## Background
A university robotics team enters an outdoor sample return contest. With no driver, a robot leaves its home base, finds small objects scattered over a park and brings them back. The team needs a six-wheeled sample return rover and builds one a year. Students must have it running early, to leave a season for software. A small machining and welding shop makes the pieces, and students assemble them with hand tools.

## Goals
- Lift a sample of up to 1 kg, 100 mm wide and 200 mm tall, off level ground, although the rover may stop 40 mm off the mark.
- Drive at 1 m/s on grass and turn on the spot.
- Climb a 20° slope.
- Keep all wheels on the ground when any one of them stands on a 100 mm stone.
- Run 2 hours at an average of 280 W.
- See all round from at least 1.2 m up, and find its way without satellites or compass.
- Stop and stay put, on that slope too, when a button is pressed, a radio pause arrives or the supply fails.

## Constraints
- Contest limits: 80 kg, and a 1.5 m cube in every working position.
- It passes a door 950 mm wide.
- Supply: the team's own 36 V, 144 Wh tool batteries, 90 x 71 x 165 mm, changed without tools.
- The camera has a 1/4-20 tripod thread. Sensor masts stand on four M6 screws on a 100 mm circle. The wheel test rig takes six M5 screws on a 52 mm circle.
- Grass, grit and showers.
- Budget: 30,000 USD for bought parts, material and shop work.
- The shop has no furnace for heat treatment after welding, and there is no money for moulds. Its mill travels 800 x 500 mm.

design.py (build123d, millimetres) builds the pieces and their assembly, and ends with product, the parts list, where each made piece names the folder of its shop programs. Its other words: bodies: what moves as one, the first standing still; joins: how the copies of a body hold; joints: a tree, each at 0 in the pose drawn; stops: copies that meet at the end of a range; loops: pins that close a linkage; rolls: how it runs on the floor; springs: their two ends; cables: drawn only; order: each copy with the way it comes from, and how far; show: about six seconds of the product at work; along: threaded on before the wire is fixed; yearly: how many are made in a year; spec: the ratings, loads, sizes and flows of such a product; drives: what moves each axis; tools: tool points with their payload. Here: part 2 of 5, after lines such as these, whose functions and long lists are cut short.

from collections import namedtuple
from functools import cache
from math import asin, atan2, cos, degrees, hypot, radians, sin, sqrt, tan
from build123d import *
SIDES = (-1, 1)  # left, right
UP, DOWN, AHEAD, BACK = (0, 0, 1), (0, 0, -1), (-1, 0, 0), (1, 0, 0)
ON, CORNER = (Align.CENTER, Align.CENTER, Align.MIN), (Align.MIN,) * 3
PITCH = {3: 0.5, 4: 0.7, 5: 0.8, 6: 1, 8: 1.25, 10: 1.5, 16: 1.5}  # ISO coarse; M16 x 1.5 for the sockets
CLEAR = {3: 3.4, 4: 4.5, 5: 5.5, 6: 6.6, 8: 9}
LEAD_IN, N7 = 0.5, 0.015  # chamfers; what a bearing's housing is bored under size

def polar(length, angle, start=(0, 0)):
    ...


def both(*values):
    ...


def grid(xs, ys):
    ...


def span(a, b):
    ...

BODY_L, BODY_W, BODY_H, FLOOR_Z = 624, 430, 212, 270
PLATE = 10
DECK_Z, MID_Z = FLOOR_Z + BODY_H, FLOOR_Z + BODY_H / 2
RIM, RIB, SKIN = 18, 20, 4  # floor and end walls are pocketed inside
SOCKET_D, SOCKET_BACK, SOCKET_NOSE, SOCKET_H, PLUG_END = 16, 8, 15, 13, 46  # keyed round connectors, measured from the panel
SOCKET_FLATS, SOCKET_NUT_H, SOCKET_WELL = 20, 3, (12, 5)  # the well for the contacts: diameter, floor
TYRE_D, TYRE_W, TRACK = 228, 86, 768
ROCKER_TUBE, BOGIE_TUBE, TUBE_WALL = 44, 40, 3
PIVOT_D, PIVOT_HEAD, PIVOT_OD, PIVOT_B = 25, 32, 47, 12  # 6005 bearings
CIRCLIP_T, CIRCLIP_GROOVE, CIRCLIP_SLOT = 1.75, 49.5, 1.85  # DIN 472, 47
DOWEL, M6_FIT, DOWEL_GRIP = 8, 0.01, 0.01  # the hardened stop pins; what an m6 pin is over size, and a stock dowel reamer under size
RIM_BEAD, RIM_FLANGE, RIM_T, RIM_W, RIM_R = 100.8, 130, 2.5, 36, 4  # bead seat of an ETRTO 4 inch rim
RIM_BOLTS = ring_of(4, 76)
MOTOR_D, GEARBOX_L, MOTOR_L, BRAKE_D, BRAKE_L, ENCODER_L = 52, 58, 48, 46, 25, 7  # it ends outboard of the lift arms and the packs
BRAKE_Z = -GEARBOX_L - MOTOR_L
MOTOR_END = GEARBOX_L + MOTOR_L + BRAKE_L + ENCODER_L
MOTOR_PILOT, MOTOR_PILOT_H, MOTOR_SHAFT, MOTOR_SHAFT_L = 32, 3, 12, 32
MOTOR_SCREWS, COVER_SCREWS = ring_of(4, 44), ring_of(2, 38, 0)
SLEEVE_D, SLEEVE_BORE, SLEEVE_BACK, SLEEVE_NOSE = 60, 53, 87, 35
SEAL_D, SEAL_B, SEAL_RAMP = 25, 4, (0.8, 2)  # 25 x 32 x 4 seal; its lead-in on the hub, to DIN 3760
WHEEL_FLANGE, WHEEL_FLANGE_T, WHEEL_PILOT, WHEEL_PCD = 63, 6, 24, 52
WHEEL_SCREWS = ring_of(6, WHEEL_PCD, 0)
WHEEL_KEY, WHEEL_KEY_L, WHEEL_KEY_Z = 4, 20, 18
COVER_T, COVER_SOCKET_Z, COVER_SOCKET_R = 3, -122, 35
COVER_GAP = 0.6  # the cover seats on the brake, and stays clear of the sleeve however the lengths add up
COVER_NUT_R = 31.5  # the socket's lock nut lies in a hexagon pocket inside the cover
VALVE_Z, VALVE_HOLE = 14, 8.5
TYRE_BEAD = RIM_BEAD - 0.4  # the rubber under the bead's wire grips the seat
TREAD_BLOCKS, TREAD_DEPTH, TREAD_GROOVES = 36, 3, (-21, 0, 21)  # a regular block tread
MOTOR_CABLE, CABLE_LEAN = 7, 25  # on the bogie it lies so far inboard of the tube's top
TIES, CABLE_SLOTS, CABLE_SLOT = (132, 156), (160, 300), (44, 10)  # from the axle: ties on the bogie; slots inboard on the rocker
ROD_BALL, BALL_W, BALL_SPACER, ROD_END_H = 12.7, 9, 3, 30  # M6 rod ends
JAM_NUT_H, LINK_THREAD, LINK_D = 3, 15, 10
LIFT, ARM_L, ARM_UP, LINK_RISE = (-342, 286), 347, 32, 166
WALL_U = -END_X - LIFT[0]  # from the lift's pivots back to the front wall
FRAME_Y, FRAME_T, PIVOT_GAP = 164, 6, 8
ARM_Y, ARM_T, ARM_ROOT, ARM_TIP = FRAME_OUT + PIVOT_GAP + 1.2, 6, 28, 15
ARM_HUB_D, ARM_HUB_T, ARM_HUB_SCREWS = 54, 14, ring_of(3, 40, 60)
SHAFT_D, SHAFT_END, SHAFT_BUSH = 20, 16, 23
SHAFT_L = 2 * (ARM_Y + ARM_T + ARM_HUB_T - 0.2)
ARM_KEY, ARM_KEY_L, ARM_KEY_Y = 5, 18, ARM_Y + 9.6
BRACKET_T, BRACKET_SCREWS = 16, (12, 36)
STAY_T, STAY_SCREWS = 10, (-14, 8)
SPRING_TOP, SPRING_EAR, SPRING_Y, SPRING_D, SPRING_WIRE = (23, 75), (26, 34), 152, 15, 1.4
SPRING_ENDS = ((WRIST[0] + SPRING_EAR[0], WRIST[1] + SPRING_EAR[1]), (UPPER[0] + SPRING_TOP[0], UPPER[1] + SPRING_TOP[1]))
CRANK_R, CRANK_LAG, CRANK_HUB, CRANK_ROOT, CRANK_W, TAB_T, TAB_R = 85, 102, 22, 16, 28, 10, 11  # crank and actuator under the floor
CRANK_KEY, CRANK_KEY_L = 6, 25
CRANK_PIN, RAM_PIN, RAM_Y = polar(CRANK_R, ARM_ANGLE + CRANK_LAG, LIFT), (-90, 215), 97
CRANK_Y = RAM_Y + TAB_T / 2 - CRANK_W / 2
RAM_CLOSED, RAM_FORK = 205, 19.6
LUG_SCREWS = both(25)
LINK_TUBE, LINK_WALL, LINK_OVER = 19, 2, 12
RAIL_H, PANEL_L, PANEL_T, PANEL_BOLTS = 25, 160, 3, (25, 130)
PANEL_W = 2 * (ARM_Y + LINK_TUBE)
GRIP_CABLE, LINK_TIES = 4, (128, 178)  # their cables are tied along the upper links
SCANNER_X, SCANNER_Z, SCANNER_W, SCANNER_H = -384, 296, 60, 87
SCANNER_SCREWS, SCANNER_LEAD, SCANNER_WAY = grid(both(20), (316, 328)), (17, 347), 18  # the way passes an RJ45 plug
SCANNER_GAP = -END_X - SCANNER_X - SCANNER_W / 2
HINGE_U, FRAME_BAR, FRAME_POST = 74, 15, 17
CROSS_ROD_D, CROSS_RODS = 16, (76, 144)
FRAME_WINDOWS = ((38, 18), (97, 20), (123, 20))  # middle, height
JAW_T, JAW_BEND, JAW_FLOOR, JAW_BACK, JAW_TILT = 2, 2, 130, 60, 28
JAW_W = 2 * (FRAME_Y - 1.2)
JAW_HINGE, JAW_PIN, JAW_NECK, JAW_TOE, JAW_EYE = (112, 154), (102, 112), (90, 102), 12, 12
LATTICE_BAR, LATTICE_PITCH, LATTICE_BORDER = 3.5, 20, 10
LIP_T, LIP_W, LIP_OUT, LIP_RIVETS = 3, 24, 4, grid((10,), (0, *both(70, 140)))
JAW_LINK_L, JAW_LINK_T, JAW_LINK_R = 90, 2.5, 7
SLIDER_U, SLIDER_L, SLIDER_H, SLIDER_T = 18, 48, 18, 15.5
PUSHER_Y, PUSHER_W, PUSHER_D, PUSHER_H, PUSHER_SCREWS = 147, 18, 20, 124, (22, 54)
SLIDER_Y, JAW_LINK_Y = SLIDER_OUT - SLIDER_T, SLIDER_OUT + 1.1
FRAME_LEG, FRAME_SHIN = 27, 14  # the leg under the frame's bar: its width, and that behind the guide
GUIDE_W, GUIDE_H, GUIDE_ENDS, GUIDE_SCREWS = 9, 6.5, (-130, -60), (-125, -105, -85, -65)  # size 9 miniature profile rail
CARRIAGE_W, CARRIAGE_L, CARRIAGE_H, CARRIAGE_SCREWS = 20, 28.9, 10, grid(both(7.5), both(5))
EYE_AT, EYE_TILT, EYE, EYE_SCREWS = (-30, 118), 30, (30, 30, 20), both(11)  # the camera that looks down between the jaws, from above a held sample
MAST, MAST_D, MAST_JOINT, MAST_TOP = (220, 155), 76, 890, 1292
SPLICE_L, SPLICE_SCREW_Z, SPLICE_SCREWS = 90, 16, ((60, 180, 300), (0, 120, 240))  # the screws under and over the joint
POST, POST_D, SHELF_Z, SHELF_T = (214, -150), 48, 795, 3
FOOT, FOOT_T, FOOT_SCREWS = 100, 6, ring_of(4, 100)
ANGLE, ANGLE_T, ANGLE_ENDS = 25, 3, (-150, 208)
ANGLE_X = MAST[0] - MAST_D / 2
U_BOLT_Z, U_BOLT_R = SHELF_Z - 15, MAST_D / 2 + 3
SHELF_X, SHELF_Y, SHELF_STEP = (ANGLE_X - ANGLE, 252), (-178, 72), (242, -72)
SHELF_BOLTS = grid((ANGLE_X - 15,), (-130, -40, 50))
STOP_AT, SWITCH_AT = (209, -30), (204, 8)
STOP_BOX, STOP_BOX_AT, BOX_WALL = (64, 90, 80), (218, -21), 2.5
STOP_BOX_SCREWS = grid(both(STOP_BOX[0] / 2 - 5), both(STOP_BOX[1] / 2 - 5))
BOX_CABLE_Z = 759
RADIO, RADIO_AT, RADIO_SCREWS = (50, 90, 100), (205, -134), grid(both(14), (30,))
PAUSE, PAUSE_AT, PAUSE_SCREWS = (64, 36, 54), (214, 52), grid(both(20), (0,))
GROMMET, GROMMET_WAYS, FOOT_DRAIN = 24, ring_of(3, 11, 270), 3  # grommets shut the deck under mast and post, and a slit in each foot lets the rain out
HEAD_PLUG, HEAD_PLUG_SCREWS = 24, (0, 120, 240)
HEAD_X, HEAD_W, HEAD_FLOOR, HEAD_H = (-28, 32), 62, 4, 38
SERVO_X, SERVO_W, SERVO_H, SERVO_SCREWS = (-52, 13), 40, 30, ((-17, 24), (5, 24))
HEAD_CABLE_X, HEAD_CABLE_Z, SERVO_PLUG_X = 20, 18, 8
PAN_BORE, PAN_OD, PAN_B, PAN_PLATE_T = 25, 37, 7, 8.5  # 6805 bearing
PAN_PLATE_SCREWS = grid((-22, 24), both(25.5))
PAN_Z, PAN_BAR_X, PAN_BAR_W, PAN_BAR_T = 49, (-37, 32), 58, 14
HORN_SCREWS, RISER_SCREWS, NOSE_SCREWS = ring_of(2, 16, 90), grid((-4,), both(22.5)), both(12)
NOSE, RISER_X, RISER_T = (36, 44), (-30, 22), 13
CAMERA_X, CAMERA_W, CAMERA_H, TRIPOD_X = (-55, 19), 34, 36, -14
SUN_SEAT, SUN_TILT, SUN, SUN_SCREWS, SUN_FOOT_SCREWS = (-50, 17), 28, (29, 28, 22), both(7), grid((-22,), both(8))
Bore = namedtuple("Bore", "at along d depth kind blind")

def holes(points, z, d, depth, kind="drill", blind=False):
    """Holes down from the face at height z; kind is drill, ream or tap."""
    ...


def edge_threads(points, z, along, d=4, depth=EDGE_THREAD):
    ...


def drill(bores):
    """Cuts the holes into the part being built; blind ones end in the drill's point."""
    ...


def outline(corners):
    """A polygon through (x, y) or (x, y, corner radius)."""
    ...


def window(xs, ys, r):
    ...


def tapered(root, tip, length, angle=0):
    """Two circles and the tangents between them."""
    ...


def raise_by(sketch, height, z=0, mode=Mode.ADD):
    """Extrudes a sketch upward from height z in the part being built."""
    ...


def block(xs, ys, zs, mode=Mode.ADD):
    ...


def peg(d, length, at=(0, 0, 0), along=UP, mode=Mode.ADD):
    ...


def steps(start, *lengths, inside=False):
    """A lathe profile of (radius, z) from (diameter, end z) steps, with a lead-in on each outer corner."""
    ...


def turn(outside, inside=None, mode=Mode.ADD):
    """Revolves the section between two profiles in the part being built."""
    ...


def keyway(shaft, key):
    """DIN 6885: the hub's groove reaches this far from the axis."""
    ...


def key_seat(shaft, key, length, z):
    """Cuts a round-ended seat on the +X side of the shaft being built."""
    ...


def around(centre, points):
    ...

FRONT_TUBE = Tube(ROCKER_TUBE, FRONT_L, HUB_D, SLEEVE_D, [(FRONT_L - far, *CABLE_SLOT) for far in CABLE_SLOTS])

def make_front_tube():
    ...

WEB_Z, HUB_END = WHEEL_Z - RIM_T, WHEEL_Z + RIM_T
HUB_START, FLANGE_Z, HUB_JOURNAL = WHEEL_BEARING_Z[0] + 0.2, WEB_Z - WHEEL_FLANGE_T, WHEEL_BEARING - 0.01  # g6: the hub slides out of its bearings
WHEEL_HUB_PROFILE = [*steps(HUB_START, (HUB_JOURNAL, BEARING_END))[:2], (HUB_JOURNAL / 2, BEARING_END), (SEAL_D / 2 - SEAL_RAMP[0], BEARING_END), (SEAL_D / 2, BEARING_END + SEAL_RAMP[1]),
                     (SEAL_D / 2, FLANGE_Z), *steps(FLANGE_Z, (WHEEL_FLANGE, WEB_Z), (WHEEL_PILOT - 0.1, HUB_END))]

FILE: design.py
WHEEL_HUB_BORE = holes([(0, 0)], HUB_END, MOTOR_SHAFT, HUB_END - HUB_START, "ream")
WHEEL_HUB_HOLES = holes(WHEEL_SCREWS, WEB_Z, 5, WHEEL_FLANGE_T, "tap")


def make_wheel_hub():
    with BuildPart() as hub:
        turn(WHEEL_HUB_PROFILE)
        drill(WHEEL_HUB_BORE + WHEEL_HUB_HOLES)
        block((0, keyway(MOTOR_SHAFT, WHEEL_KEY)), both(WHEEL_KEY / 2), (0, HUB_END), Mode.SUBTRACT)
    return hub.part


INNER_RIM_HOLES = holes([(0, 0)], RIM_T, WHEEL_PILOT, RIM_T, "ream") + holes(WHEEL_SCREWS, RIM_T, CLEAR[5], RIM_T) + holes(RIM_BOLTS, RIM_T, CLEAR[6], RIM_T)
RIM_HOLES = INNER_RIM_HOLES + [Bore((0, RIM_BEAD / 2 + 1, VALVE_Z), (0, -1, 0), VALVE_HOLE, 6, "drill", False)]


def spun_half(bores):
    bead, lip, r, t = RIM_BEAD / 2, RIM_FLANGE / 2, RIM_R, RIM_T
    section = [(0, 0), (bead, 0, r + t), (bead, RIM_W, r), (lip, RIM_W), (lip, RIM_W + t), (bead - t, RIM_W + t, r + t), (bead - t, t, r), (0, t)]
    with BuildPart() as rim:
        revolve(Plane.XZ * outline(section), Axis.Z)
        drill(bores)
    return rim.part


def make_rim_half():
    return spun_half(RIM_HOLES)


def make_inner_rim_half():
    return spun_half(INNER_RIM_HOLES)


COVER_END, COVER_MOUTH = -MOTOR_END - COVER_T, -SLEEVE_BACK - COVER_GAP


def make_motor_cover():
    with BuildPart() as cover:
        peg(SLEEVE_D, COVER_MOUTH - COVER_END, (0, 0, COVER_END))
        peg(SOCKET_D + 13, COVER_SOCKET_R, (0, 0, COVER_SOCKET_Z), (0, 1, 0))
        peg(SLEEVE_D + 3, 14, (0, 0, COVER_SOCKET_Z - 7))
        peg(SLEEVE_BORE + 1, MOTOR_END, (0, 0, -MOTOR_END), mode=Mode.SUBTRACT)
        turn([(SLEEVE_D / 2 - 1, -SLEEVE_BACK - 10), (SLEEVE_D / 2 - 1, COVER_MOUTH)], steps(-SLEEVE_BACK - 10, (MOTOR_D + 0.4, COVER_MOUTH), inside=True))
        drill(holes(COVER_SCREWS, -MOTOR_END, CLEAR[3], COVER_T))
        peg(SOCKET_D + 0.5, COVER_SOCKET_R, (0, 0, COVER_SOCKET_Z), (0, 1, 0), Mode.SUBTRACT)
        with BuildSketch(Plane((0, 0, COVER_SOCKET_Z), z_dir=(0, 1, 0))):
            RegularPolygon(SOCKET_FLATS / 2 + 0.2, 6, major_radius=False)
        extrude(amount=COVER_NUT_R, mode=Mode.SUBTRACT)
    return cover.part


RING_T, RING_FLOOR = 4, 2
END_RING_PROFILE = (steps(0, (SLEEVE_D, RING_T)), steps(0, (28, RING_FLOOR), (SLEEVE_D - 10, RING_T), inside=True))
END_RING_HOLES = holes(COVER_SCREWS, RING_FLOOR, CLEAR[3], RING_FLOOR)


def make_motor_end_ring():
    with BuildPart() as ring:
        turn(*END_RING_PROFILE)
        drill(END_RING_HOLES)
    return ring.part


# ======== Grabber

BRACKET_HOLES = holes([(0, 0)], BRACKET_T, SHAFT_BUSH, BRACKET_T, "ream")
BRACKET_THREADS = edge_threads(grid((WALL_U,), BRACKET_SCREWS), BRACKET_T / 2, AHEAD, 5)


def bracket_outline():
    return outline([(WALL_U, -20), (WALL_U, 48), (-20, 48, 20), (-20, -20, 18)])


def make_shaft_bracket():
    with BuildPart() as bracket:
        raise_by(bracket_outline(), BRACKET_T)
        drill(BRACKET_HOLES + BRACKET_THREADS)
    return bracket.part


STAY_HOLES = holes([(0, 0)], STAY_T, 6, STAY_T, "tap") + holes([SPRING_TOP], STAY_T, 5, STAY_T, "tap")
STAY_THREADS = edge_threads(grid((WALL_U,), STAY_SCREWS), STAY_T / 2, AHEAD, 5)


def stay_outline():
    post, top = 2 * SPRING_TOP[0] - WALL_U, SPRING_TOP[1] + 9
    return outline([(WALL_U, -28), (WALL_U, top, 3), (post, top, 3), (post, 22, 8), (-18, 22, 12), (-18, -18, 14)])


def make_link_bracket():
    with BuildPart() as bracket:
        raise_by(stay_outline(), STAY_T)
        drill(STAY_HOLES + STAY_THREADS)
    return bracket.part


LIFT_SHAFT_PROFILE = steps(-SHAFT_L / 2, (SHAFT_END - 0.02, -ARM_Y), (SHAFT_D - 0.04, ARM_Y), (SHAFT_END - 0.02, SHAFT_L / 2))
LIFT_SHAFT_HOLES = [Bore((0, 0, s * SHAFT_L / 2), (0, 0, -s), 6, 12, "tap", True) for s in SIDES]
LIFT_KEYS = [(SHAFT_END, ARM_KEY, ARM_KEY_L, z) for z in both(ARM_KEY_Y)] + [(SHAFT_D, CRANK_KEY, CRANK_KEY_L, -CRANK_Y)]


def make_lift_shaft():
    with BuildPart() as shaft:
        turn(LIFT_SHAFT_PROFILE)
        drill(LIFT_SHAFT_HOLES)
        for seat in LIFT_KEYS:
            key_seat(*seat)
    return shaft.part


CRANK_HOLES = holes([(0, 0)], CRANK_W, SHAFT_D, CRANK_W, "ream") + holes([polar(CRANK_R, CRANK_LAG)], TAB_T, 6.1, TAB_T, "ream")
CRANK_THREADS = [Bore((CRANK_HUB, 0, CRANK_W / 2), AHEAD, 6, CRANK_HUB - SHAFT_D / 2 + 1, "tap", False)]


def crank_outline():
    with BuildSketch() as shape:
        add(tapered(CRANK_ROOT, TAB_R, CRANK_R, CRANK_LAG))
        Circle(CRANK_HUB)
        fillet(shape.vertices().filter_by(lambda v: abs(hypot(v.X, v.Y) - CRANK_HUB) < 0.01 and v.Y > 1), 8)
    return shape.sketch


def make_crank():
    with BuildPart() as crank:
        raise_by(crank_outline(), TAB_T)
        peg(2 * CRANK_HUB, CRANK_W)
        drill(CRANK_HOLES + CRANK_THREADS)
        block((0, keyway(SHAFT_D, CRANK_KEY)), both(CRANK_KEY / 2), (0, CRANK_W), Mode.SUBTRACT)
    return crank.part


LUG_H = FLOOR_Z - RAM_PIN[1]
LUG_HOLES = holes([(0, 0)], TAB_T, 6.1, TAB_T, "ream") + edge_threads(grid(LUG_SCREWS, (LUG_H,)), TAB_T / 2, (0, -1, 0), 5, 14)


def make_actuator_lug():
    with BuildPart() as lug:
        raise_by(outline([(-36, LUG_H), (-36, LUG_H - 18, 6), (-8, -TAB_R, 8), (8, -TAB_R, 8), (36, LUG_H - 18, 6), (36, LUG_H)]), TAB_T)
        drill(LUG_HOLES)
    return lug.part


ARM_HOLES = holes([(0, 0)], ARM_T, SHAFT_END, ARM_T, "ream") + holes([(ARM_L, 0)], ARM_T, 10, ARM_T, "ream") + holes(ARM_HUB_SCREWS, ARM_T, 4, ARM_T, "tap")


def make_arm():
    with BuildPart() as arm:
        raise_by(tapered(ARM_ROOT, ARM_TIP, ARM_L), ARM_T)
        drill(ARM_HOLES)
        block((0, keyway(SHAFT_END, ARM_KEY)), both(ARM_KEY / 2), (0, ARM_T), Mode.SUBTRACT)
    return arm.part


ARM_HUB_PROFILE = (steps(0, (ARM_HUB_D, ARM_HUB_T)), steps(0, (SHAFT_END, ARM_HUB_T), inside=True))
ARM_HUB_HOLES = holes(ARM_HUB_SCREWS, ARM_HUB_T, CLEAR[4], ARM_HUB_T)


def make_arm_hub():
    with BuildPart() as hub:
        turn(*ARM_HUB_PROFILE)
        drill(ARM_HUB_HOLES)
        block((0, keyway(SHAFT_END, ARM_KEY)), both(ARM_KEY / 2), (0, ARM_HUB_T), Mode.SUBTRACT)
    return hub.part


def box_tube(xs, height, bores):
    with BuildPart() as tube:
        block(xs, both(height / 2), (0, LINK_TUBE))
        block(xs, both(height / 2 - LINK_WALL), (LINK_WALL, LINK_TUBE - LINK_WALL), Mode.SUBTRACT)
        drill(bores)
    return tube.part


def panel_bolt_holes(height):
    return [Bore((x, height / 2, LINK_TUBE / 2), (0, -1, 0), CLEAR[4], height, "drill", False) for x in PANEL_BOLTS]


UPPER_LINK_X, RAIL_X = (-LINK_OVER, ARM_L + LINK_OVER), (-3, PANEL_L - 3)
UPPER_LINK_HOLES = holes([(0, 0), (ARM_L, 0)], LINK_TUBE, 10, LINK_TUBE, "ream") + panel_bolt_holes(LINK_TUBE)


def make_upper_link():
    return box_tube(UPPER_LINK_X, LINK_TUBE, UPPER_LINK_HOLES)


def make_panel_rail():
    return box_tube(RAIL_X, RAIL_H, panel_bolt_holes(RAIL_H))


PANEL_SCREWS = grid(PANEL_BOLTS, both(ARM_Y + LINK_TUBE / 2))


def make_panel():
    with BuildPart() as panel:
        raise_by(window(RAIL_X, both(PANEL_W / 2), 2), PANEL_T)
        drill(holes(PANEL_SCREWS, PANEL_T, CLEAR[4], PANEL_T))
    return panel.part


FRAME_HOLES = (holes(grid(both(HINGE_U), (0,)), FRAME_T, 10, FRAME_T, "ream") + holes([(0, 0), (0, LINK_RISE)], FRAME_T, 6, FRAME_T, "tap")
               + holes([SPRING_EAR], FRAME_T, 5, FRAME_T, "tap") + holes(grid((0,), PUSHER_SCREWS), FRAME_T, CLEAR[3], FRAME_T)
               + holes(grid((0,), CROSS_RODS), FRAME_T, CLEAR[6], FRAME_T) + holes(grid((0,), GUIDE_SCREWS), FRAME_T, CLEAR[4], FRAME_T))


def frame_window(height, more=0):
    return window(both(FRAME_POST - 8 + more), both(height / 2 + more), 4 + more)


def make_frame_plate():
    bar, post, end, top, (ear_u, ear_w) = FRAME_BAR, FRAME_POST, HINGE_U + FRAME_BAR, LINK_RISE + FRAME_POST, SPRING_EAR
    foot, knee = GUIDE_ENDS[0] - 3, GUIDE_ENDS[1]
    leg = [(FRAME_SHIN / 2, foot, 4), (FRAME_SHIN / 2, knee - 10, 6), (FRAME_LEG / 2, knee, 6), (FRAME_LEG / 2, -bar, 4)]
    shape = [(-end, -bar, bar - 1), *[(-u, w, r) for u, w, r in leg[::-1]], *leg, (end, -bar, bar - 1), (end, bar, bar - 1), (ear_u + 9, bar, 4), (ear_u + 9, ear_w + 9, 8), (post, ear_w + 9, 4),
             (post, top, post - 2), (-post, top, post - 2), (-post, bar, 4), (-end, bar, bar - 1)]
    with BuildPart() as plate:
        raise_by(outline(shape), FRAME_T)
        for w, height in FRAME_WINDOWS:
            raise_by(Pos(0, w) * frame_window(height), FRAME_T, mode=Mode.SUBTRACT)
        drill(FRAME_HOLES)
    return plate.part


CROSS_ROD_PROFILE = steps(-FRAME_Y, (CROSS_ROD_D, FRAME_Y))
CROSS_ROD_HOLES = [Bore((0, 0, s * FRAME_Y), (0, 0, -s), 6, 13, "tap", True) for s in SIDES]
CROSS_ROD_THREAD = [Bore((-CROSS_ROD_D / 2, 0, 0), BACK, 4, CROSS_ROD_D, "tap", False)]


def make_cross_rod():
    with BuildPart() as rod:
        turn(CROSS_ROD_PROFILE)
        drill(CROSS_ROD_HOLES + CROSS_ROD_THREAD)
    return rod.part


EYE_PLANE = Plane((EYE_AT[0], 0, EYE_AT[1]), x_dir=(-cos(radians(EYE_TILT)), 0, sin(radians(EYE_TILT))), z_dir=(-sin(radians(EYE_TILT)), 0, -cos(radians(EYE_TILT))))
EYE_PAD, EYE_BAR, EYE_BAR_W = 5, (-16, -4), 14


def make_camera_bracket():
    """Sits on the front of both cross rods; x is the jaws' u, z their w."""
    (front, back), bottom, top = EYE_BAR, CROSS_RODS[0] - 10, CROSS_RODS[1] + 10
    heel, toe = [EYE_PLANE.from_local_coords((x, 0, -1)) for x in both(EYE[0] / 2)]
    with BuildPart() as bracket:
        extrude(Plane.XZ * outline([(front, bottom, 4), (back, bottom), (back, top), (front, top, 4)]), amount=EYE_BAR_W / 2, both=True)
        extrude(Plane.XZ * outline([(heel.X, heel.Z), (front, heel.Z), (front, CROSS_RODS[1] - 8), (toe.X, toe.Z)]), amount=EYE_BAR_W / 2, both=True)
        extrude(EYE_PLANE * window(both(EYE[0] / 2), both(EYE[1] / 2), 3), amount=-EYE_PAD)
        for w in CROSS_RODS:
            peg(CROSS_ROD_D, EYE_BAR_W, (0, -EYE_BAR_W / 2, w), (0, 1, 0), Mode.SUBTRACT)
            peg(CLEAR[4], -front, (front, 0, w), BACK, Mode.SUBTRACT)
        for y in EYE_SCREWS:
            peg(CLEAR[3], EYE_PAD, EYE_PLANE.from_local_coords((0, y, 0)), -EYE_PLANE.z_dir, Mode.SUBTRACT)
    return bracket.part


JAW_EDGE = JAW_T + JAW_BEND  # what a bend takes from the outside of each leg
JAW_SIDE_L, JAW_BACK_W = JAW_FLOOR - JAW_EDGE - JAW_T, JAW_W - 2 * (JAW_EDGE + JAW_T)


def lattice(region, angles, pitch):
    """The openings that two sets of bars leave in a region."""
    with BuildSketch() as openings:
        add(region)
        for angle in angles:
            with Locations(Location(region.center(), angle)):
                with GridLocations(0, pitch, 1, 15):
                    Rectangle(2 * JAW_W, LATTICE_BAR, mode=Mode.SUBTRACT)
    return [f for f in openings.faces() if f.area > 40]


@cache
def jaw_side():
    """A side of the jaw: x from the lip to the knee, y up from the floor's underside."""
    (hx, hy), b, eye = JAW_HINGE, LATTICE_BORDER, JAW_EYE
    region = outline([(b + 2, b + 2), (JAW_SIDE_L - 6, b + 2), (JAW_SIDE_L - 6, JAW_NECK[1] - 6), (JAW_NECK[0] + 4, JAW_NECK[1] - 6), (b + 2, b + 4)])
    with BuildSketch() as side:
        add(outline([(0, JAW_EDGE), (JAW_SIDE_L, JAW_EDGE), (JAW_SIDE_L, hy + eye, eye - 1), (hx - eye + 2, hy + eye, eye - 2), (*JAW_NECK, 10), (0, JAW_TOE)]))
        add(lattice(region, (0, 48), LATTICE_PITCH), mode=Mode.SUBTRACT)
        with Locations((hx + 1, hy - 28)):
            SlotOverall(32, 7, rotation=90, mode=Mode.SUBTRACT)
        for at, d in ((JAW_HINGE, 6.2), (JAW_PIN, 4.2)):
            with Locations(at):
                Circle(d / 2, mode=Mode.SUBTRACT)
    return side.sketch


@cache
def jaw_floor():
    x, y, b = JAW_FLOOR - JAW_EDGE, JAW_W / 2 - JAW_EDGE, LATTICE_BORDER
    with BuildSketch() as floor:
        add(outline([(0, -y), (JAW_SIDE_L, -y), (JAW_SIDE_L, -JAW_BACK_W / 2), (x, -JAW_BACK_W / 2), (x, JAW_BACK_W / 2), (JAW_SIDE_L, JAW_BACK_W / 2), (JAW_SIDE_L, y), (0, y)]))
        add(lattice(outline([(LIP_W, b - y), (x - b, b - y), (x - b, y - b), (LIP_W, y - b)]), (45, -45), LATTICE_PITCH + 6), mode=Mode.SUBTRACT)
        with Locations(*LIP_RIVETS):
            Circle(3.1 / 2, mode=Mode.SUBTRACT)
    return floor.sketch


def make_jaw():
    with BuildPart() as jaw:
        raise_by(jaw_floor(), JAW_T)
        for s in SIDES:
            extrude(Plane.XZ.offset(-s * JAW_W / 2) * jaw_side(), amount=JAW_T, dir=(0, -s, 0))
            edge = s * (JAW_W / 2 - JAW_EDGE)
            revolve(Plane.XZ.offset(-edge) * outline([(0, 0), (JAW_SIDE_L, 0), (JAW_SIDE_L, JAW_T), (0, JAW_T)]), Axis((0, edge, JAW_EDGE), (s, 0, 0)), 90)
        knee, half = JAW_FLOOR - JAW_EDGE, JAW_BACK_W / 2
        revolve(Plane.YZ.offset(knee) * outline([(-half, 0), (half, 0), (half, JAW_T), (-half, JAW_T)]), Axis((knee, 0, JAW_EDGE), (0, -1, 0)), 90)
        block((JAW_FLOOR - JAW_T, JAW_FLOOR), (-half, half), (JAW_EDGE, JAW_BACK))
    return jaw.part


def make_jaw_lip():
    with BuildPart() as lip:
        raise_by(window((-LIP_OUT, LIP_W - LIP_OUT), both(JAW_BACK_W / 2), 2), LIP_T)
        drill(holes(LIP_RIVETS, LIP_T, 3.1, LIP_T))
    return lip.part


JAW_LINK_HOLES = holes([(0, 0), (JAW_LINK_L, 0)], JAW_LINK_T, 5.05, JAW_LINK_T, "ream")


def make_jaw_link():
    with BuildPart() as link:
        raise_by(tapered(JAW_LINK_R, JAW_LINK_R, JAW_LINK_L), JAW_LINK_T)
        drill(JAW_LINK_HOLES)
    return link.part


SLIDER_SEAT, SLIDER_SEAT_W = FRAME_Y - CARRIAGE_H - SLIDER_Y, CARRIAGE_W + 0.1  # the carriage lies in a channel
SLIDER_HOLES = holes(grid(both(SLIDER_U), (0,)), SLIDER_T, 4, SLIDER_T, "tap") + holes(CARRIAGE_SCREWS, SLIDER_SEAT, CLEAR[3], SLIDER_SEAT)
SLIDER_ROD_HOLE = [Bore((0, SLIDER_H / 2, PUSHER_Y - SLIDER_Y), (0, -1, 0), CLEAR[5], SLIDER_H, "drill", False)]


def make_slider():
    with BuildPart() as slider:
        Box(SLIDER_L, SLIDER_H, SLIDER_T, align=ON)
        block(both(SLIDER_SEAT_W / 2), both(SLIDER_H), (SLIDER_SEAT, SLIDER_T), Mode.SUBTRACT)
        drill(SLIDER_HOLES + SLIDER_ROD_HOLE)
    return slider.part


def make_scanner_bracket():
    """Stands between wall and scanner; x is the rover's y, y its height above the scanner's foot."""
    posts = [(y, z - SCANNER_Z) for y, z in SCANNER_SCREWS]
    with BuildPart() as bracket:
        raise_by(window(both(SCANNER_W / 2), (13, 66), 5), SCANNER_GAP)
        raise_by(window(both(SCANNER_W / 2 - 3), (39, 63), 3), SCANNER_GAP, mode=Mode.SUBTRACT)
        raise_by(window(both(13), (16, 36), 3), SCANNER_GAP, mode=Mode.SUBTRACT)
        drill(holes(posts, SCANNER_GAP, CLEAR[4], SCANNER_GAP))
    return bracket.part


# ======== Mast, post and camera head

MAST_L, POST_L = MAST_JOINT - DECK_Z - 2, SHELF_Z - DECK_Z - 2  # both stand 2 clear of the deck in their feet
UPPER_MAST_L = MAST_TOP - MAST_JOINT
MAST_SEAT, MAST_SEAT_L = 71, SPLICE_L / 2 + 1  # both ends are bored for the splice


def radial(angle, radius, z, d, depth, kind="drill"):
    x, y = polar(1, angle)
    return Bore((radius * x, radius * y, z), (-x, -y, 0), d, depth, kind, False)


MAST_HOLES = [radial(a, MAST_D / 2, MAST_L - SPLICE_SCREW_Z, CLEAR[4], TUBE_WALL + 1) for a in SPLICE_SCREWS[0]]
UPPER_MAST_HOLES = ([radial(a, MAST_D / 2, SPLICE_SCREW_Z, CLEAR[4], TUBE_WALL + 1) for a in SPLICE_SCREWS[1]]
                    + [radial(a, MAST_D / 2, UPPER_MAST_L - HEAD_PLUG / 2, 4, TUBE_WALL + 1) for a in HEAD_PLUG_SCREWS])
POST_HOLES = [radial(90, POST_D / 2, BOX_CABLE_Z - DECK_Z - 2, 10, TUBE_WALL + 2)]


def upright(d, length, bores, seat_z=None):
    with BuildPart() as tube:
        peg(d, length)
        peg(d - 2 * TUBE_WALL, length, mode=Mode.SUBTRACT)
        if seat_z is not None:
            peg(MAST_SEAT, MAST_SEAT_L, (0, 0, seat_z), mode=Mode.SUBTRACT)
        drill(bores)
    return tube.part


def make_mast():
    return upright(MAST_D, MAST_L, MAST_HOLES, MAST_L - MAST_SEAT_L)


def make_upper_mast():
    return upright(MAST_D, UPPER_MAST_L, UPPER_MAST_HOLES, 0)


SPLICE_D, SPLICE_WALL = MAST_SEAT - 0.1, 5.5
SPLICE_PROFILE = (steps(-SPLICE_L / 2, (SPLICE_D, SPLICE_L / 2)), steps(-SPLICE_L / 2, (60, SPLICE_L / 2), inside=True))
SPLICE_BOLTS = [(a, e * SPLICE_SCREW_Z) for e, angles in zip(SIDES, SPLICE_SCREWS) for a in angles]
SPLICE_HOLES = [radial(a, SPLICE_D / 2, z, 4, SPLICE_WALL + 1, "tap") for a, z in SPLICE_BOLTS]


def make_mast_splice():
    with BuildPart() as splice:
        turn(*SPLICE_PROFILE)
        drill(SPLICE_HOLES)
    return splice.part


def make_post():
    return upright(POST_D, POST_L, POST_HOLES)


def foot(d):
    with BuildPart() as plate:
        raise_by(window(both(FOOT / 2), both(FOOT / 2), 4), FOOT_T)
        drill(holes([(0, 0)], FOOT_T, d + 0.2, FOOT_T) + holes(FOOT_SCREWS, FOOT_T, CLEAR[6], FOOT_T))
        block((0, FOOT / 2), both(FOOT_DRAIN / 2), (0, FOOT_T), Mode.SUBTRACT)
    return plate.part


def make_mast_foot():
    return foot(MAST_D)


def make_post_foot():
    return foot(POST_D)


SHELF_ANGLE_HOLES = (holes([(x - ANGLE_X, y) for x, y in SHELF_BOLTS], 0, CLEAR[4], ANGLE_T)
                     + [Bore((0, MAST[1] + y, U_BOLT_Z - SHELF_Z), AHEAD, CLEAR[6], ANGLE_T, "drill", False) for y in both(U_BOLT_R)])


def make_shelf_angle():
    with BuildPart() as angle:
        block((-ANGLE, 0), ANGLE_ENDS, (-ANGLE_T, 0))
        block((-ANGLE_T, 0), ANGLE_ENDS, (-ANGLE, 0))
        drill(SHELF_ANGLE_HOLES)
    return angle.part


SHELF_CUTS = ((SHELF_BOLTS + around(RADIO_AT, RADIO_SCREWS) + around(PAUSE_AT, PAUSE_SCREWS), CLEAR[4]), (around(STOP_BOX_AT, STOP_BOX_SCREWS), 4),
              ([STOP_AT], 22.3), ([SWITCH_AT], 6.2), ([POST], 16), ([PAUSE_AT], 10))  # 22.3: IEC 60947-5-1 panel hole


def shelf_outline():
    (front, back), (left, right), (x, y) = SHELF_X, SHELF_Y, SHELF_STEP
    return outline([(front, left, 4), (x, left, 20), (x, y - 20, 10), (back, y, 10), (back, right, 4), (front, right, 4)])


def make_shelf():
    with BuildPart() as shelf:
        raise_by(Pos(-POST[0], -POST[1]) * shelf_outline(), SHELF_T)
        for points, d in SHELF_CUTS:
            drill(holes([(x - POST[0], y - POST[1]) for x, y in points], SHELF_T, d, SHELF_T))
    return shelf.part


def make_stop_box():
    length, width, height = STOP_BOX
    with BuildPart() as box:
        raise_by(window(both(length / 2), both(width / 2), 5), height, -height)
        raise_by(window(both(length / 2 - BOX_WALL), both(width / 2 - BOX_WALL), 3), height, BOX_WALL - height, Mode.SUBTRACT)
        for x, y in STOP_BOX_SCREWS:
            peg(9, height - 1, (x, y, 1 - height))
        drill(holes(STOP_BOX_SCREWS, 0, 2.8, 14))
        peg(16, 2 * width, (STOP_AT[0] - STOP_BOX_AT[0], -width, BOX_CABLE_Z - SHELF_Z), (0, 1, 0), Mode.SUBTRACT)
    return box.part


def make_head_base():
    plug = MAST_D - 2 * TUBE_WALL - 0.3
    with BuildPart() as base:
        turn(steps(-HEAD_PLUG, (plug, 0)), [(plug / 2 - 9, -HEAD_PLUG), (plug / 2 - 9, 0)])
        raise_by(window(both(MAST_D / 2), both(MAST_D / 2), 24), HEAD_FLOOR)
        raise_by(window(HEAD_X, both(HEAD_W / 2), 4), HEAD_H - HEAD_FLOOR, HEAD_FLOOR)
        block((SERVO_X[0], SERVO_X[1] + 0.5), both(SERVO_W / 2 + 0.1), (HEAD_FLOOR, HEAD_H), Mode.SUBTRACT)
        block((SERVO_X[1], HEAD_X[1]), both(7), (HEAD_FLOOR, HEAD_CABLE_Z + 8), Mode.SUBTRACT)
        block((SERVO_PLUG_X - 4, HEAD_CABLE_X + 4), both(7), (0, HEAD_FLOOR), Mode.SUBTRACT)
        drill([radial(a, plug / 2, -HEAD_PLUG / 2, 2.8, 10) for a in HEAD_PLUG_SCREWS] + holes(PAN_PLATE_SCREWS, HEAD_H, 2.3, 9))
        drill([Bore((x, -HEAD_W / 2, z), (0, 1, 0), CLEAR[3], HEAD_W, "drill", False) for x, z in SERVO_SCREWS])
    return base.part


PAN_PLATE_HOLES = holes(PAN_PLATE_SCREWS, PAN_PLATE_T, 3.2, PAN_PLATE_T)
PAN_PLATE_LIP, PAN_SCREW_SINK = 33, 2


def pan_plate_outline():
    return window(HEAD_X, both(HEAD_W / 2), 4)


def make_pan_plate():
    with BuildPart() as plate:
        raise_by(pan_plate_outline(), PAN_PLATE_T)
        drill(holes([(0, 0)], PAN_PLATE_T, PAN_OD - N7, PAN_B) + holes([(0, 0)], PAN_PLATE_T, PAN_PLATE_LIP, PAN_PLATE_T) + PAN_PLATE_HOLES)
        drill(holes(PAN_PLATE_SCREWS, PAN_PLATE_T, 6, PAN_SCREW_SINK))
    return plate.part


PAN_PILOT = 8

PAN_HUB_PROFILE = steps(0, (PAN_BORE + 0.01, PAN_PLATE_T), (PAN_BORE + 3.5, PAN_Z - HEAD_H), (PAN_PILOT - 0.03, PAN_Z - HEAD_H + 3))
PAN_HUB_HOLES = holes(HORN_SCREWS, PAN_Z - HEAD_H, CLEAR[3], PAN_Z - HEAD_H)


def make_pan_hub():
    with BuildPart() as hub:
        turn(PAN_HUB_PROFILE)
        drill(PAN_HUB_HOLES)
    return hub.part


HORN_SINK = 3.5
PAN_BAR_HOLES = holes([(0, 0)], PAN_BAR_T, PAN_PILOT, PAN_BAR_T, "ream") + holes(HORN_SCREWS, PAN_BAR_T, CLEAR[3], PAN_BAR_T) + holes(RISER_SCREWS, PAN_BAR_T, 4, PAN_BAR_T, "tap")
PAN_BAR_THREADS = edge_threads(grid(PAN_BAR_X[:1], NOSE_SCREWS), PAN_BAR_T / 2, BACK, 3, 9)


def pan_bar_outline():
    return window(PAN_BAR_X, both(PAN_BAR_W / 2), 4)


def make_pan_bar():
    with BuildPart() as bar:
        raise_by(pan_bar_outline(), PAN_BAR_T)
        drill(PAN_BAR_HOLES + PAN_BAR_THREADS + holes(HORN_SCREWS, PAN_BAR_T, 6, HORN_SINK))
    return bar.part


NOSE_WEB = 9


def make_pan_nose():
    length, width = NOSE
    with BuildPart() as nose:
        raise_by(outline([(0, -width / 2), (0, width / 2), (-length, width / 2, 4), (-length, -width / 2, 4)]), PAN_BAR_T)
        for y in NOSE_SCREWS:
            peg(CLEAR[3], length, (0, y, PAN_BAR_T / 2), AHEAD, Mode.SUBTRACT)
            peg(6.5, length, (-NOSE_WEB, y, PAN_BAR_T / 2), AHEAD, Mode.SUBTRACT)
    return nose.part


RISER_SINK, TRIPOD_SINK = 5, 7


def make_camera_riser():
    with BuildPart() as riser:
        raise_by(window(RISER_X, both(PAN_BAR_W / 2), 4), RISER_T)
        drill(holes(RISER_SCREWS, RISER_T, CLEAR[4], RISER_T) + holes(RISER_SCREWS, RISER_T, 8, RISER_SINK))
        drill(holes([(TRIPOD_X, 0)], RISER_T, 6.8, RISER_T) + holes([(TRIPOD_X, 0)], TRIPOD_SINK, 11, TRIPOD_SINK))  # 1/4-20 tripod screw
    return riser.part


SUN_PLANE = Plane((SUN_SEAT[0], 0, SUN_SEAT[1]), x_dir=(cos(radians(SUN_TILT)), 0, sin(radians(SUN_TILT))), z_dir=(-sin(radians(SUN_TILT)), 0, cos(radians(SUN_TILT))))
SUN_WEB, SUN_FOOT = 5, 4


def make_sun_bracket():
    low, high, back = polar(-7, SUN_TILT, SUN_SEAT), polar(SUN[0] / 2, SUN_TILT, SUN_SEAT), SUN_FOOT_SCREWS[0][0] + 7
    with BuildPart() as bracket:
        extrude(Plane.XZ * outline([(low[0], 0), (back, 0), (back, SUN_FOOT), (high[0] + 5, SUN_FOOT), high, low]), amount=SUN[1] / 2, both=True)
        drill(holes(SUN_FOOT_SCREWS, SUN_FOOT, CLEAR[3], SUN_FOOT))
        for y in SUN_SCREWS:
            peg(CLEAR[3], 30, SUN_PLANE.from_local_coords((0, y, 0)), -SUN_PLANE.z_dir, Mode.SUBTRACT)
            peg(6.5, 30, SUN_PLANE.from_local_coords((0, y, -SUN_WEB)), -SUN_PLANE.z_dir, Mode.SUBTRACT)
    return bracket.part


# ======== Bought parts

CAP_HEAD = {3: (5.5, 3, 2.5), 4: (7, 4, 3), 5: (8.5, 5, 4), 6: (10, 6, 5), 6.35: (9.5, 6.35, 4.8)}  # diameter, height, socket
BUTTON_HEAD = {3: (5.7, 1.65, 2), 4: (7.6, 2.2, 2.5), 5: (9.5, 2.75, 3), 6: (10.5, 3.3, 4), 8: (14, 4.4, 5)}
SHOULDER = {5: (4, 8, 9, 4, 2.5), 6: (5, 9.5, 10, 4.5, 3), 8: (6, 11, 13, 5.5, 4)}  # thread, its length, head, its height, socket
LOCK_NUT = {4: (7, 3.2, 5), 5: (8, 4.7, 6.2), 6: (10, 5.2, 7), 8: (13, 6.8, 9.2), 10: (16, 8.4, 11.4)}  # flats, hexagon, height


def hexagon(flats, height, z=0, mode=Mode.ADD):
    with BuildSketch(mode=Mode.PRIVATE) as six:
        RegularPolygon(flats / 2, 6, major_radius=False)
    raise_by(six.sketch, height, z, mode)


@cache
def make_cap_screw(d, length):
    head, height, socket = CAP_HEAD[d]
    with BuildPart() as screw:
        turn([(d / 2, -length), (d / 2, 0), (head / 2, 0), (head / 2, 0.9 * height), (0.45 * head, height)])
        hexagon(socket, height, 0.45 * height, Mode.SUBTRACT)
    return screw.part


@cache
def make_button_screw(d, length):
    head, height, socket = BUTTON_HEAD[d]
    with BuildPart() as screw:
        turn([(d / 2, -length), (d / 2, 0), (head / 2, 0), (head / 2, 0.2 * height), (0.42 * head, 0.65 * height), (0.65 * socket, height)])
        hexagon(socket, height, 0.4 * height, Mode.SUBTRACT)
    return screw.part


@cache
def make_tapping_screw(d, length):
    with BuildPart() as screw:
        turn([(0.1 * d, -length), (d / 2, 0.8 * d - length), (d / 2, 0), (0.95 * d, 0), (0.95 * d, 0.48 * d), (0.64 * d, 0.82 * d)])
        for size in ((d, 0.2 * d), (0.2 * d, d)):
            block(both(size[0] / 2), both(size[1] / 2), (0.4 * d, d), Mode.SUBTRACT)
    return screw.part


@cache
def make_shoulder_screw(d, length):
    thread, thread_l, head, height, socket = SHOULDER[d]
    with BuildPart() as screw:
        turn([(thread / 2, -thread_l), (thread / 2, 0), (d / 2 - 0.01, 0), (d / 2 - 0.01, length), (head / 2, length), (head / 2, length + 0.9 * height), (0.46 * head, length + height)])
        hexagon(socket, height, length + 0.4 * height, Mode.SUBTRACT)
    return screw.part


@cache
def make_lock_nut(d):
    flats, body, height = LOCK_NUT[d]
    with BuildPart() as nut:
        hexagon(flats, body)
        peg(0.93 * flats, height)
        peg(d, height, mode=Mode.SUBTRACT)
    return nut.part


def make_set_screw(d, length):
    with BuildPart() as screw:
        turn(steps(-length, (d, 0)))
        hexagon(d / 2, 4, -4, Mode.SUBTRACT)
    return screw.part


@cache
def make_thin_nut(d=6, flats=10, height=JAM_NUT_H):
    with BuildPart() as nut:
        hexagon(flats, height)
        peg(d, height, mode=Mode.SUBTRACT)
    return nut.part


@cache
def make_ring(bore, outside, height):
    """A washer, a spacer or a ring of a bearing."""
    with BuildPart() as ring:
        peg(outside, height)
        peg(bore, height, mode=Mode.SUBTRACT)
    return ring.part


def make_inner_ring(bore, outside, width):
    return make_ring(bore, bore + 0.32 * (outside - bore), width)


def make_outer_ring(bore, outside, width):
    inner = bore / 2 + 0.16 * (outside - bore) + 0.1
    race = outside / 2 - 0.16 * (outside - bore)
    with BuildPart() as ring:
        turn([(outside / 2, 0), (outside / 2, width)], [(race, 0), (race, 0.3), (inner, 0.3), (inner, width - 0.3), (race, width - 0.3), (race, width)])
    return ring.part


@cache
def make_bush(bore, outside, length, flange, thick=1):
    with BuildPart() as bush:
        turn([(outside / 2 - 0.4, thick - length), (outside / 2, thick - length + 0.8), (outside / 2, 0), (flange / 2, 0), (flange / 2, thick)], [(bore / 2 + 0.02, thick - length), (bore / 2 + 0.02, thick)])
    return bush.part


def make_dowel(d, length):
    with BuildPart() as dowel:
        turn(steps(0, (d + M6_FIT, length)))
    return dowel.part


def make_circlip():
    with BuildPart() as clip:
        peg(CIRCLIP_GROOVE, CIRCLIP_T)
        peg(PIVOT_OD - 4.4, CIRCLIP_T, (0, 1, 0), mode=Mode.SUBTRACT)
        for x in both(7):
            peg(7, CIRCLIP_T, (x, 19.6, 0))
            peg(2.5, CIRCLIP_T, (x, 19.6, 0), mode=Mode.SUBTRACT)
        block(both(4), (10, PIVOT_OD), (0, CIRCLIP_T), Mode.SUBTRACT)
    return clip.part


def make_key(size, length):
    with BuildPart() as key:
        with BuildSketch():
            SlotOverall(length, size)
        extrude(amount=size)
        chamfer(key.faces().filter_by(Axis.Z).edges(), 0.2)
    return key.part


def make_rivet(d, grip):
    with BuildPart() as rivet:
        turn([(0.3 * d, -grip - 0.55 * d), (0.87 * d, -grip - 0.1 * d), (0.87 * d, -grip), (d / 2, -grip), (d / 2, 0), (0.87 * d, 0), (0.87 * d, 0.1 * d), (0.3 * d, 0.55 * d)])
    return rivet.part


def make_standoff(d, height, stud, flats):
    core, neck, tip = d / 2 - 0.65 * PITCH[d], -1.5 * PITCH[d], 0.6 * PITCH[d]
    with BuildPart() as standoff:
        with BuildSketch():
            RegularPolygon(flats / 2, 6, major_radius=False, rotation=30)
        extrude(amount=height)
        turn([(d / 2 - tip, -stud), (d / 2, tip - stud), (d / 2, neck), (core, neck), (core, 0)])
        peg(d, 2 * d, (0, 0, height), DOWN, Mode.SUBTRACT)
    return standoff.part


def make_socket():
    well, floor = SOCKET_WELL
    with BuildPart() as socket:
        turn([(SOCKET_D / 2, -SOCKET_BACK), (SOCKET_D / 2, 0), (SOCKET_NOSE / 2, 0), (SOCKET_NOSE / 2, SOCKET_H)])
        hexagon(SOCKET_FLATS, SOCKET_NUT_H)
        peg(well, SOCKET_H, (0, 0, floor), mode=Mode.SUBTRACT)
        block(both(0.9), (well / 2 - 1, well / 2 + 0.5), (floor, SOCKET_H))
    return socket.part


def make_plug():
    """As it sits on its socket."""
    well, floor = SOCKET_WELL
    with BuildPart() as plug:
        turn([(9.5, SOCKET_NUT_H + 1), (9.5, 20), (8.5, 21), (8.5, 38), (5.5, PLUG_END)])
        peg(SOCKET_NOSE, SOCKET_H, mode=Mode.SUBTRACT)
        peg(well - 0.2, SOCKET_H - floor - 0.5, (0, 0, floor + 0.5))
        block(both(1), (well / 2 - 1.1, well / 2), (floor, SOCKET_H), Mode.SUBTRACT)
    return plug.part


def make_cable_bush(hole=10, bore=7):
    r = hole / 2
    with BuildPart() as bush:
        turn([(r - 0.3, -SKIN), (r + 0.05, 0.6 - SKIN), (r + 0.05, 0), (r + 1.5, 0), (r + 1.5, 1)], [(bore / 2, -SKIN), (bore / 2, 1)])
    return bush.part


def make_deck_grommet():
    r = GROMMET / 2
    with BuildPart() as grommet:
        turn([(r - 0.6, -PLATE), (r + 0.2, 2 - PLATE), (r + 0.2, 0), (r + 4, 0), (r + 4, 3), (r - 2, 8)])
        drill(holes(GROMMET_WAYS, 8, 5, PLATE + 8))
    return grommet.part


def make_seal():
    shaft, outside = SEAL_D / 2, MOTOR_PILOT / 2
    with BuildPart() as seal:
        revolve(Plane.XZ * outline([(outside, 0), (outside, SEAL_B), (outside - 1, SEAL_B), (outside - 1, 1), (shaft + 1.4, 1), (shaft + 1, 3.7), (shaft, 3), (shaft + 0.6, 1), (shaft + 0.6, 0)]), Axis.Z)
    return seal.part


def make_tyre():
    r, half, bead, lip = TYRE_D / 2, TYRE_W / 2, TYRE_BEAD / 2, RIM_FLANGE / 2
    casing = [(bead, -RIM_W, RIM_R), (lip + 1, -RIM_W), (lip + 14, -half, 24), (r - 3, -half + 1, 13), (r + 0.3, 0, 200), (r - 3, half - 1, 13), (lip + 14, half, 24), (lip + 1, RIM_W), (bead, RIM_W, RIM_R)]
    air = [(bead + 2, 6 - RIM_W, 4), (r - 10, 5 - half, 12), (r - 10, half - 5, 12), (bead + 2, RIM_W - 6, 4)]
    with BuildPart() as tyre:
        revolve(Plane.XZ * outline(casing), Axis.Z)
        revolve(Plane.XZ * outline(air), Axis.Z, mode=Mode.SUBTRACT)
        for z in TREAD_GROOVES:
            turn([(r + 1, z - 1.5), (r + 1, z + 1.5)], [(r - TREAD_DEPTH - 1, z - 1.5), (r - TREAD_DEPTH - 1, z + 1.5)], Mode.SUBTRACT)
        wave = [(-2, -half), (2, TREAD_GROOVES[0]), (-2, 0), (2, TREAD_GROOVES[2]), (-2, half)]
        groove = outline([(y - 1.5, z) for y, z in wave] + [(y + 1.5, z) for y, z in wave[::-1]])
        grooves = [Rot(0, 0, 360 * k / TREAD_BLOCKS) * (Plane.YZ.offset(r - TREAD_DEPTH - 2) * groove) for k in range(TREAD_BLOCKS)]
        extrude([g.face() for g in grooves], amount=8, mode=Mode.SUBTRACT)
    return tyre.part


def make_valve():
    """Its foot sits in the rim's hole on z = 0; the stem bends outward, toward +x."""
    with BuildPart() as valve:
        peg(VALVE_HOLE + 0.3, 14)
        peg(7, 16, (0, 0, 10), BACK)
        peg(8.5, 8, (12, 0, 10), BACK)
    return valve.part


def make_gearbox():
    with BuildPart() as gearbox:
        turn(steps(-GEARBOX_L, (MOTOR_D, 0), (MOTOR_PILOT - 0.03, MOTOR_PILOT_H)))
        peg(28, MOTOR_PILOT_H, mode=Mode.SUBTRACT)
        peg(MOTOR_SHAFT + 0.1, 20, along=DOWN, mode=Mode.SUBTRACT)
        drill(holes(MOTOR_SCREWS, 0, 5, 13))
    return gearbox.part


def make_wheel_motor():
    with BuildPart() as motor:
        turn(steps(BRAKE_Z, (MOTOR_D, -GEARBOX_L)))
    return motor.part


def make_brake():
    with BuildPart() as brake:
        turn(steps(BRAKE_Z - BRAKE_L, (BRAKE_D, BRAKE_Z)))
        for x, y in COVER_SCREWS:
            peg(6.5, ENCODER_L, (x, y, -MOTOR_END))
            peg(3, 9, (x, y, -MOTOR_END), mode=Mode.SUBTRACT)
    return brake.part


def make_encoder():
    with BuildPart() as encoder:
        turn(steps(0.5 - MOTOR_END, (30, BRAKE_Z - BRAKE_L)))
    return encoder.part


def make_motor_shaft():
    with BuildPart() as shaft:
        turn(steps(-19.8, (MOTOR_SHAFT - 0.02, 0.2), (15, MOTOR_PILOT_H), (MOTOR_SHAFT - 0.02, MOTOR_SHAFT_L)))
        peg(5, 13, (0, 0, MOTOR_SHAFT_L), DOWN, Mode.SUBTRACT)
        key_seat(MOTOR_SHAFT, WHEEL_KEY, WHEEL_KEY_L, WHEEL_KEY_Z)
    return shaft.part


def make_cable_tie(tube):
    """Round a tube along z and a cable that lies on its +x side."""
    reach = (tube + MOTOR_CABLE) / 2 + 0.3
    with BuildPart() as tie:
        raise_by(tapered(tube / 2 + 1.2, MOTOR_CABLE / 2 + 1.4, reach), 4.6, -2.3)
        block((-tube / 2 - 5, -tube / 2), both(3), both(3))
        raise_by(tapered(tube / 2, MOTOR_CABLE / 2 + 0.2, reach), 8, -4, Mode.SUBTRACT)
    return tie.part


def make_link_tie():
    """Round an upper link that lies along x on z = 0, and one or two cables under it."""
    half, reach = LINK_TUBE / 2, GRIP_CABLE + 0.6
    bundle = outline([(-half, 0), (-3.4, -reach), (3.4, -reach), (half, 0), (half, LINK_TUBE), (-half, LINK_TUBE)])
    with BuildPart() as tie:
        extrude(Plane.YZ * offset(bundle, 1, mode=Mode.PRIVATE), amount=1.8, both=True)
        block(both(2.5), (half, half + 4), (half - 2.5, half + 2.5))
        extrude(Plane.YZ * bundle, amount=4, both=True, mode=Mode.SUBTRACT)
    return tie.part


def make_window_liner():
    """Grips the edge of a window in the frame plate."""
    height, lip, skin = FRAME_WINDOWS[2][1], 2, 0.8
    with BuildPart() as liner:
        raise_by(frame_window(height, lip), skin, -skin)
        raise_by(frame_window(height), FRAME_T)
        raise_by(frame_window(height, lip), skin, FRAME_T)
        raise_by(frame_window(height, -skin), FRAME_T + 2 * skin, -skin, Mode.SUBTRACT)
    return liner.part


def make_slot_liner():
    """Grips the edge of a cable slot, in a tube that lies along x."""
    (length, width), lip, skin = CABLE_SLOT, 2.5, 0.8
    with BuildPart() as liner:
        with BuildSketch():
            SlotOverall(length + 2 * lip, width + 2 * lip)
            SlotOverall(length - 2 * skin, width - 2 * skin, mode=Mode.SUBTRACT)
        extrude(amount=ROCKER_TUBE)
        peg(ROCKER_TUBE + 2 * skin, 2 * length, (-length, 0, 0), BACK, Mode.INTERSECT)
        peg(ROCKER_TUBE - 2 * (TUBE_WALL + skin), 2 * length, (-length, 0, 0), BACK, Mode.SUBTRACT)
        add(Pos(-FRONT_TUBE.ways[0][0], 0, 0) * make_front_tube(), mode=Mode.SUBTRACT)
    return liner.part


def make_rod_end():
    with BuildPart() as eye:
        peg(18, 6.75, (0, -3.375, 0), (0, 1, 0))
        peg(10, ROD_END_H - 7.7, (0, 0, -ROD_END_H))
        hexagon(11, 5, -ROD_END_H)
        peg(6, 12, (0, 0, -ROD_END_H), mode=Mode.SUBTRACT)
        Sphere(ROD_BALL / 2 + 0.03, mode=Mode.SUBTRACT)
    return eye.part


def make_rod_end_ball():
    with BuildPart() as ball:
        Sphere(ROD_BALL / 2)
        Box(ROD_BALL, BALL_W, ROD_BALL, mode=Mode.INTERSECT)
        peg(6, BALL_W, (0, -BALL_W / 2, 0), (0, 1, 0), Mode.SUBTRACT)
    return ball.part


def fork(reach):
    """A clevis about the origin for a tab on z = 0, with its shank toward x = reach."""
    with Locations((reach / 2, 0, 0)):
        Box(abs(reach), 20, RAM_FORK)
    Cylinder(10, RAM_FORK)
    Box(2 * abs(reach) - 6, 24, TAB_T + 0.4, mode=Mode.SUBTRACT)
    Cylinder(6.1 / 2, RAM_FORK, mode=Mode.SUBTRACT)


def make_lift_actuator():
    """Pinned at the origin, its rod leaves along +x."""
    with BuildPart() as ram:
        fork(27)
        extrude(Plane.YZ.offset(27) * tapered(20, 20, 38, -90), amount=30, dir=BACK)
        peg(33, RAM_CLOSED - 32 - 57, (57, 0, 0), BACK)
        peg(38, 58, (57, 0, -38), BACK)
        peg(20.1, RAM_CLOSED, (45, 0, 0), BACK, Mode.SUBTRACT)
    return ram.part


def make_lift_rod():
    with BuildPart() as rod:
        fork(-28)
        peg(20, RAM_CLOSED - 28 - 46, (-28, 0, 0), AHEAD)
    return rod.part


def make_jaw_actuator():
    """Stands along z about the arms' tips, its fixing holes toward +y."""
    with BuildPart() as pusher:
        raise_by(window(both(PUSHER_D / 2), both(PUSHER_W / 2), 3), PUSHER_H, -PUSHER_H / 2)
        peg(9.1, 72, (0, 0, -PUSHER_H / 2), mode=Mode.SUBTRACT)
        for z in PUSHER_SCREWS:
            peg(3, 8, (0, PUSHER_W / 2, z), (0, -1, 0), Mode.SUBTRACT)
    return pusher.part


PUSH_STUD = 40


def make_jaw_rod():
    with BuildPart() as rod:
        peg(9, 74)
        peg(5, PUSH_STUD, along=DOWN)
    return rod.part


GUIDE_GROOVE = (3.6, 5.2)  # the raceway in each flank


def make_guide_rail():
    """Lies along y about the arms' tips, on the frame at z = 0."""
    with BuildPart() as rail:
        block(both(GUIDE_W / 2), GUIDE_ENDS, (0, GUIDE_H))
        for x in both(GUIDE_W / 2):
            block((x - 1, x + 1), GUIDE_ENDS, GUIDE_GROOVE, Mode.SUBTRACT)
        drill(holes(grid((0,), GUIDE_SCREWS), GUIDE_H, 4, GUIDE_H))
    return rail.part


def make_guide_carriage():
    play, (low, high), ends = 0.03, GUIDE_GROOVE, both(CARRIAGE_L / 2)
    with BuildPart() as carriage:
        block(both(CARRIAGE_W / 2), ends, (2, CARRIAGE_H))
        block(both(GUIDE_W / 2 + play), ends, (0, GUIDE_H + 0.3), Mode.SUBTRACT)
        for x in both(GUIDE_W / 2):
            block((x - 1 + play, x + 1 - play), ends, (low + play, high - play))
        drill(holes(CARRIAGE_SCREWS, CARRIAGE_H, 3, 3))
    return carriage.part


def make_grabber_camera():
    with BuildPart() as camera:
        raise_by(window(both(EYE[0] / 2), both(EYE[1] / 2), 3), EYE[2])
        turn([(7, EYE[2]), (7, EYE[2] + 5), (9, EYE[2] + 6), (9, EYE[2] + 10)])
        for y in EYE_SCREWS:
            peg(3, 7, (0, y, 0), mode=Mode.SUBTRACT)
    return camera.part


SPRING_L = span(*SPRING_ENDS)
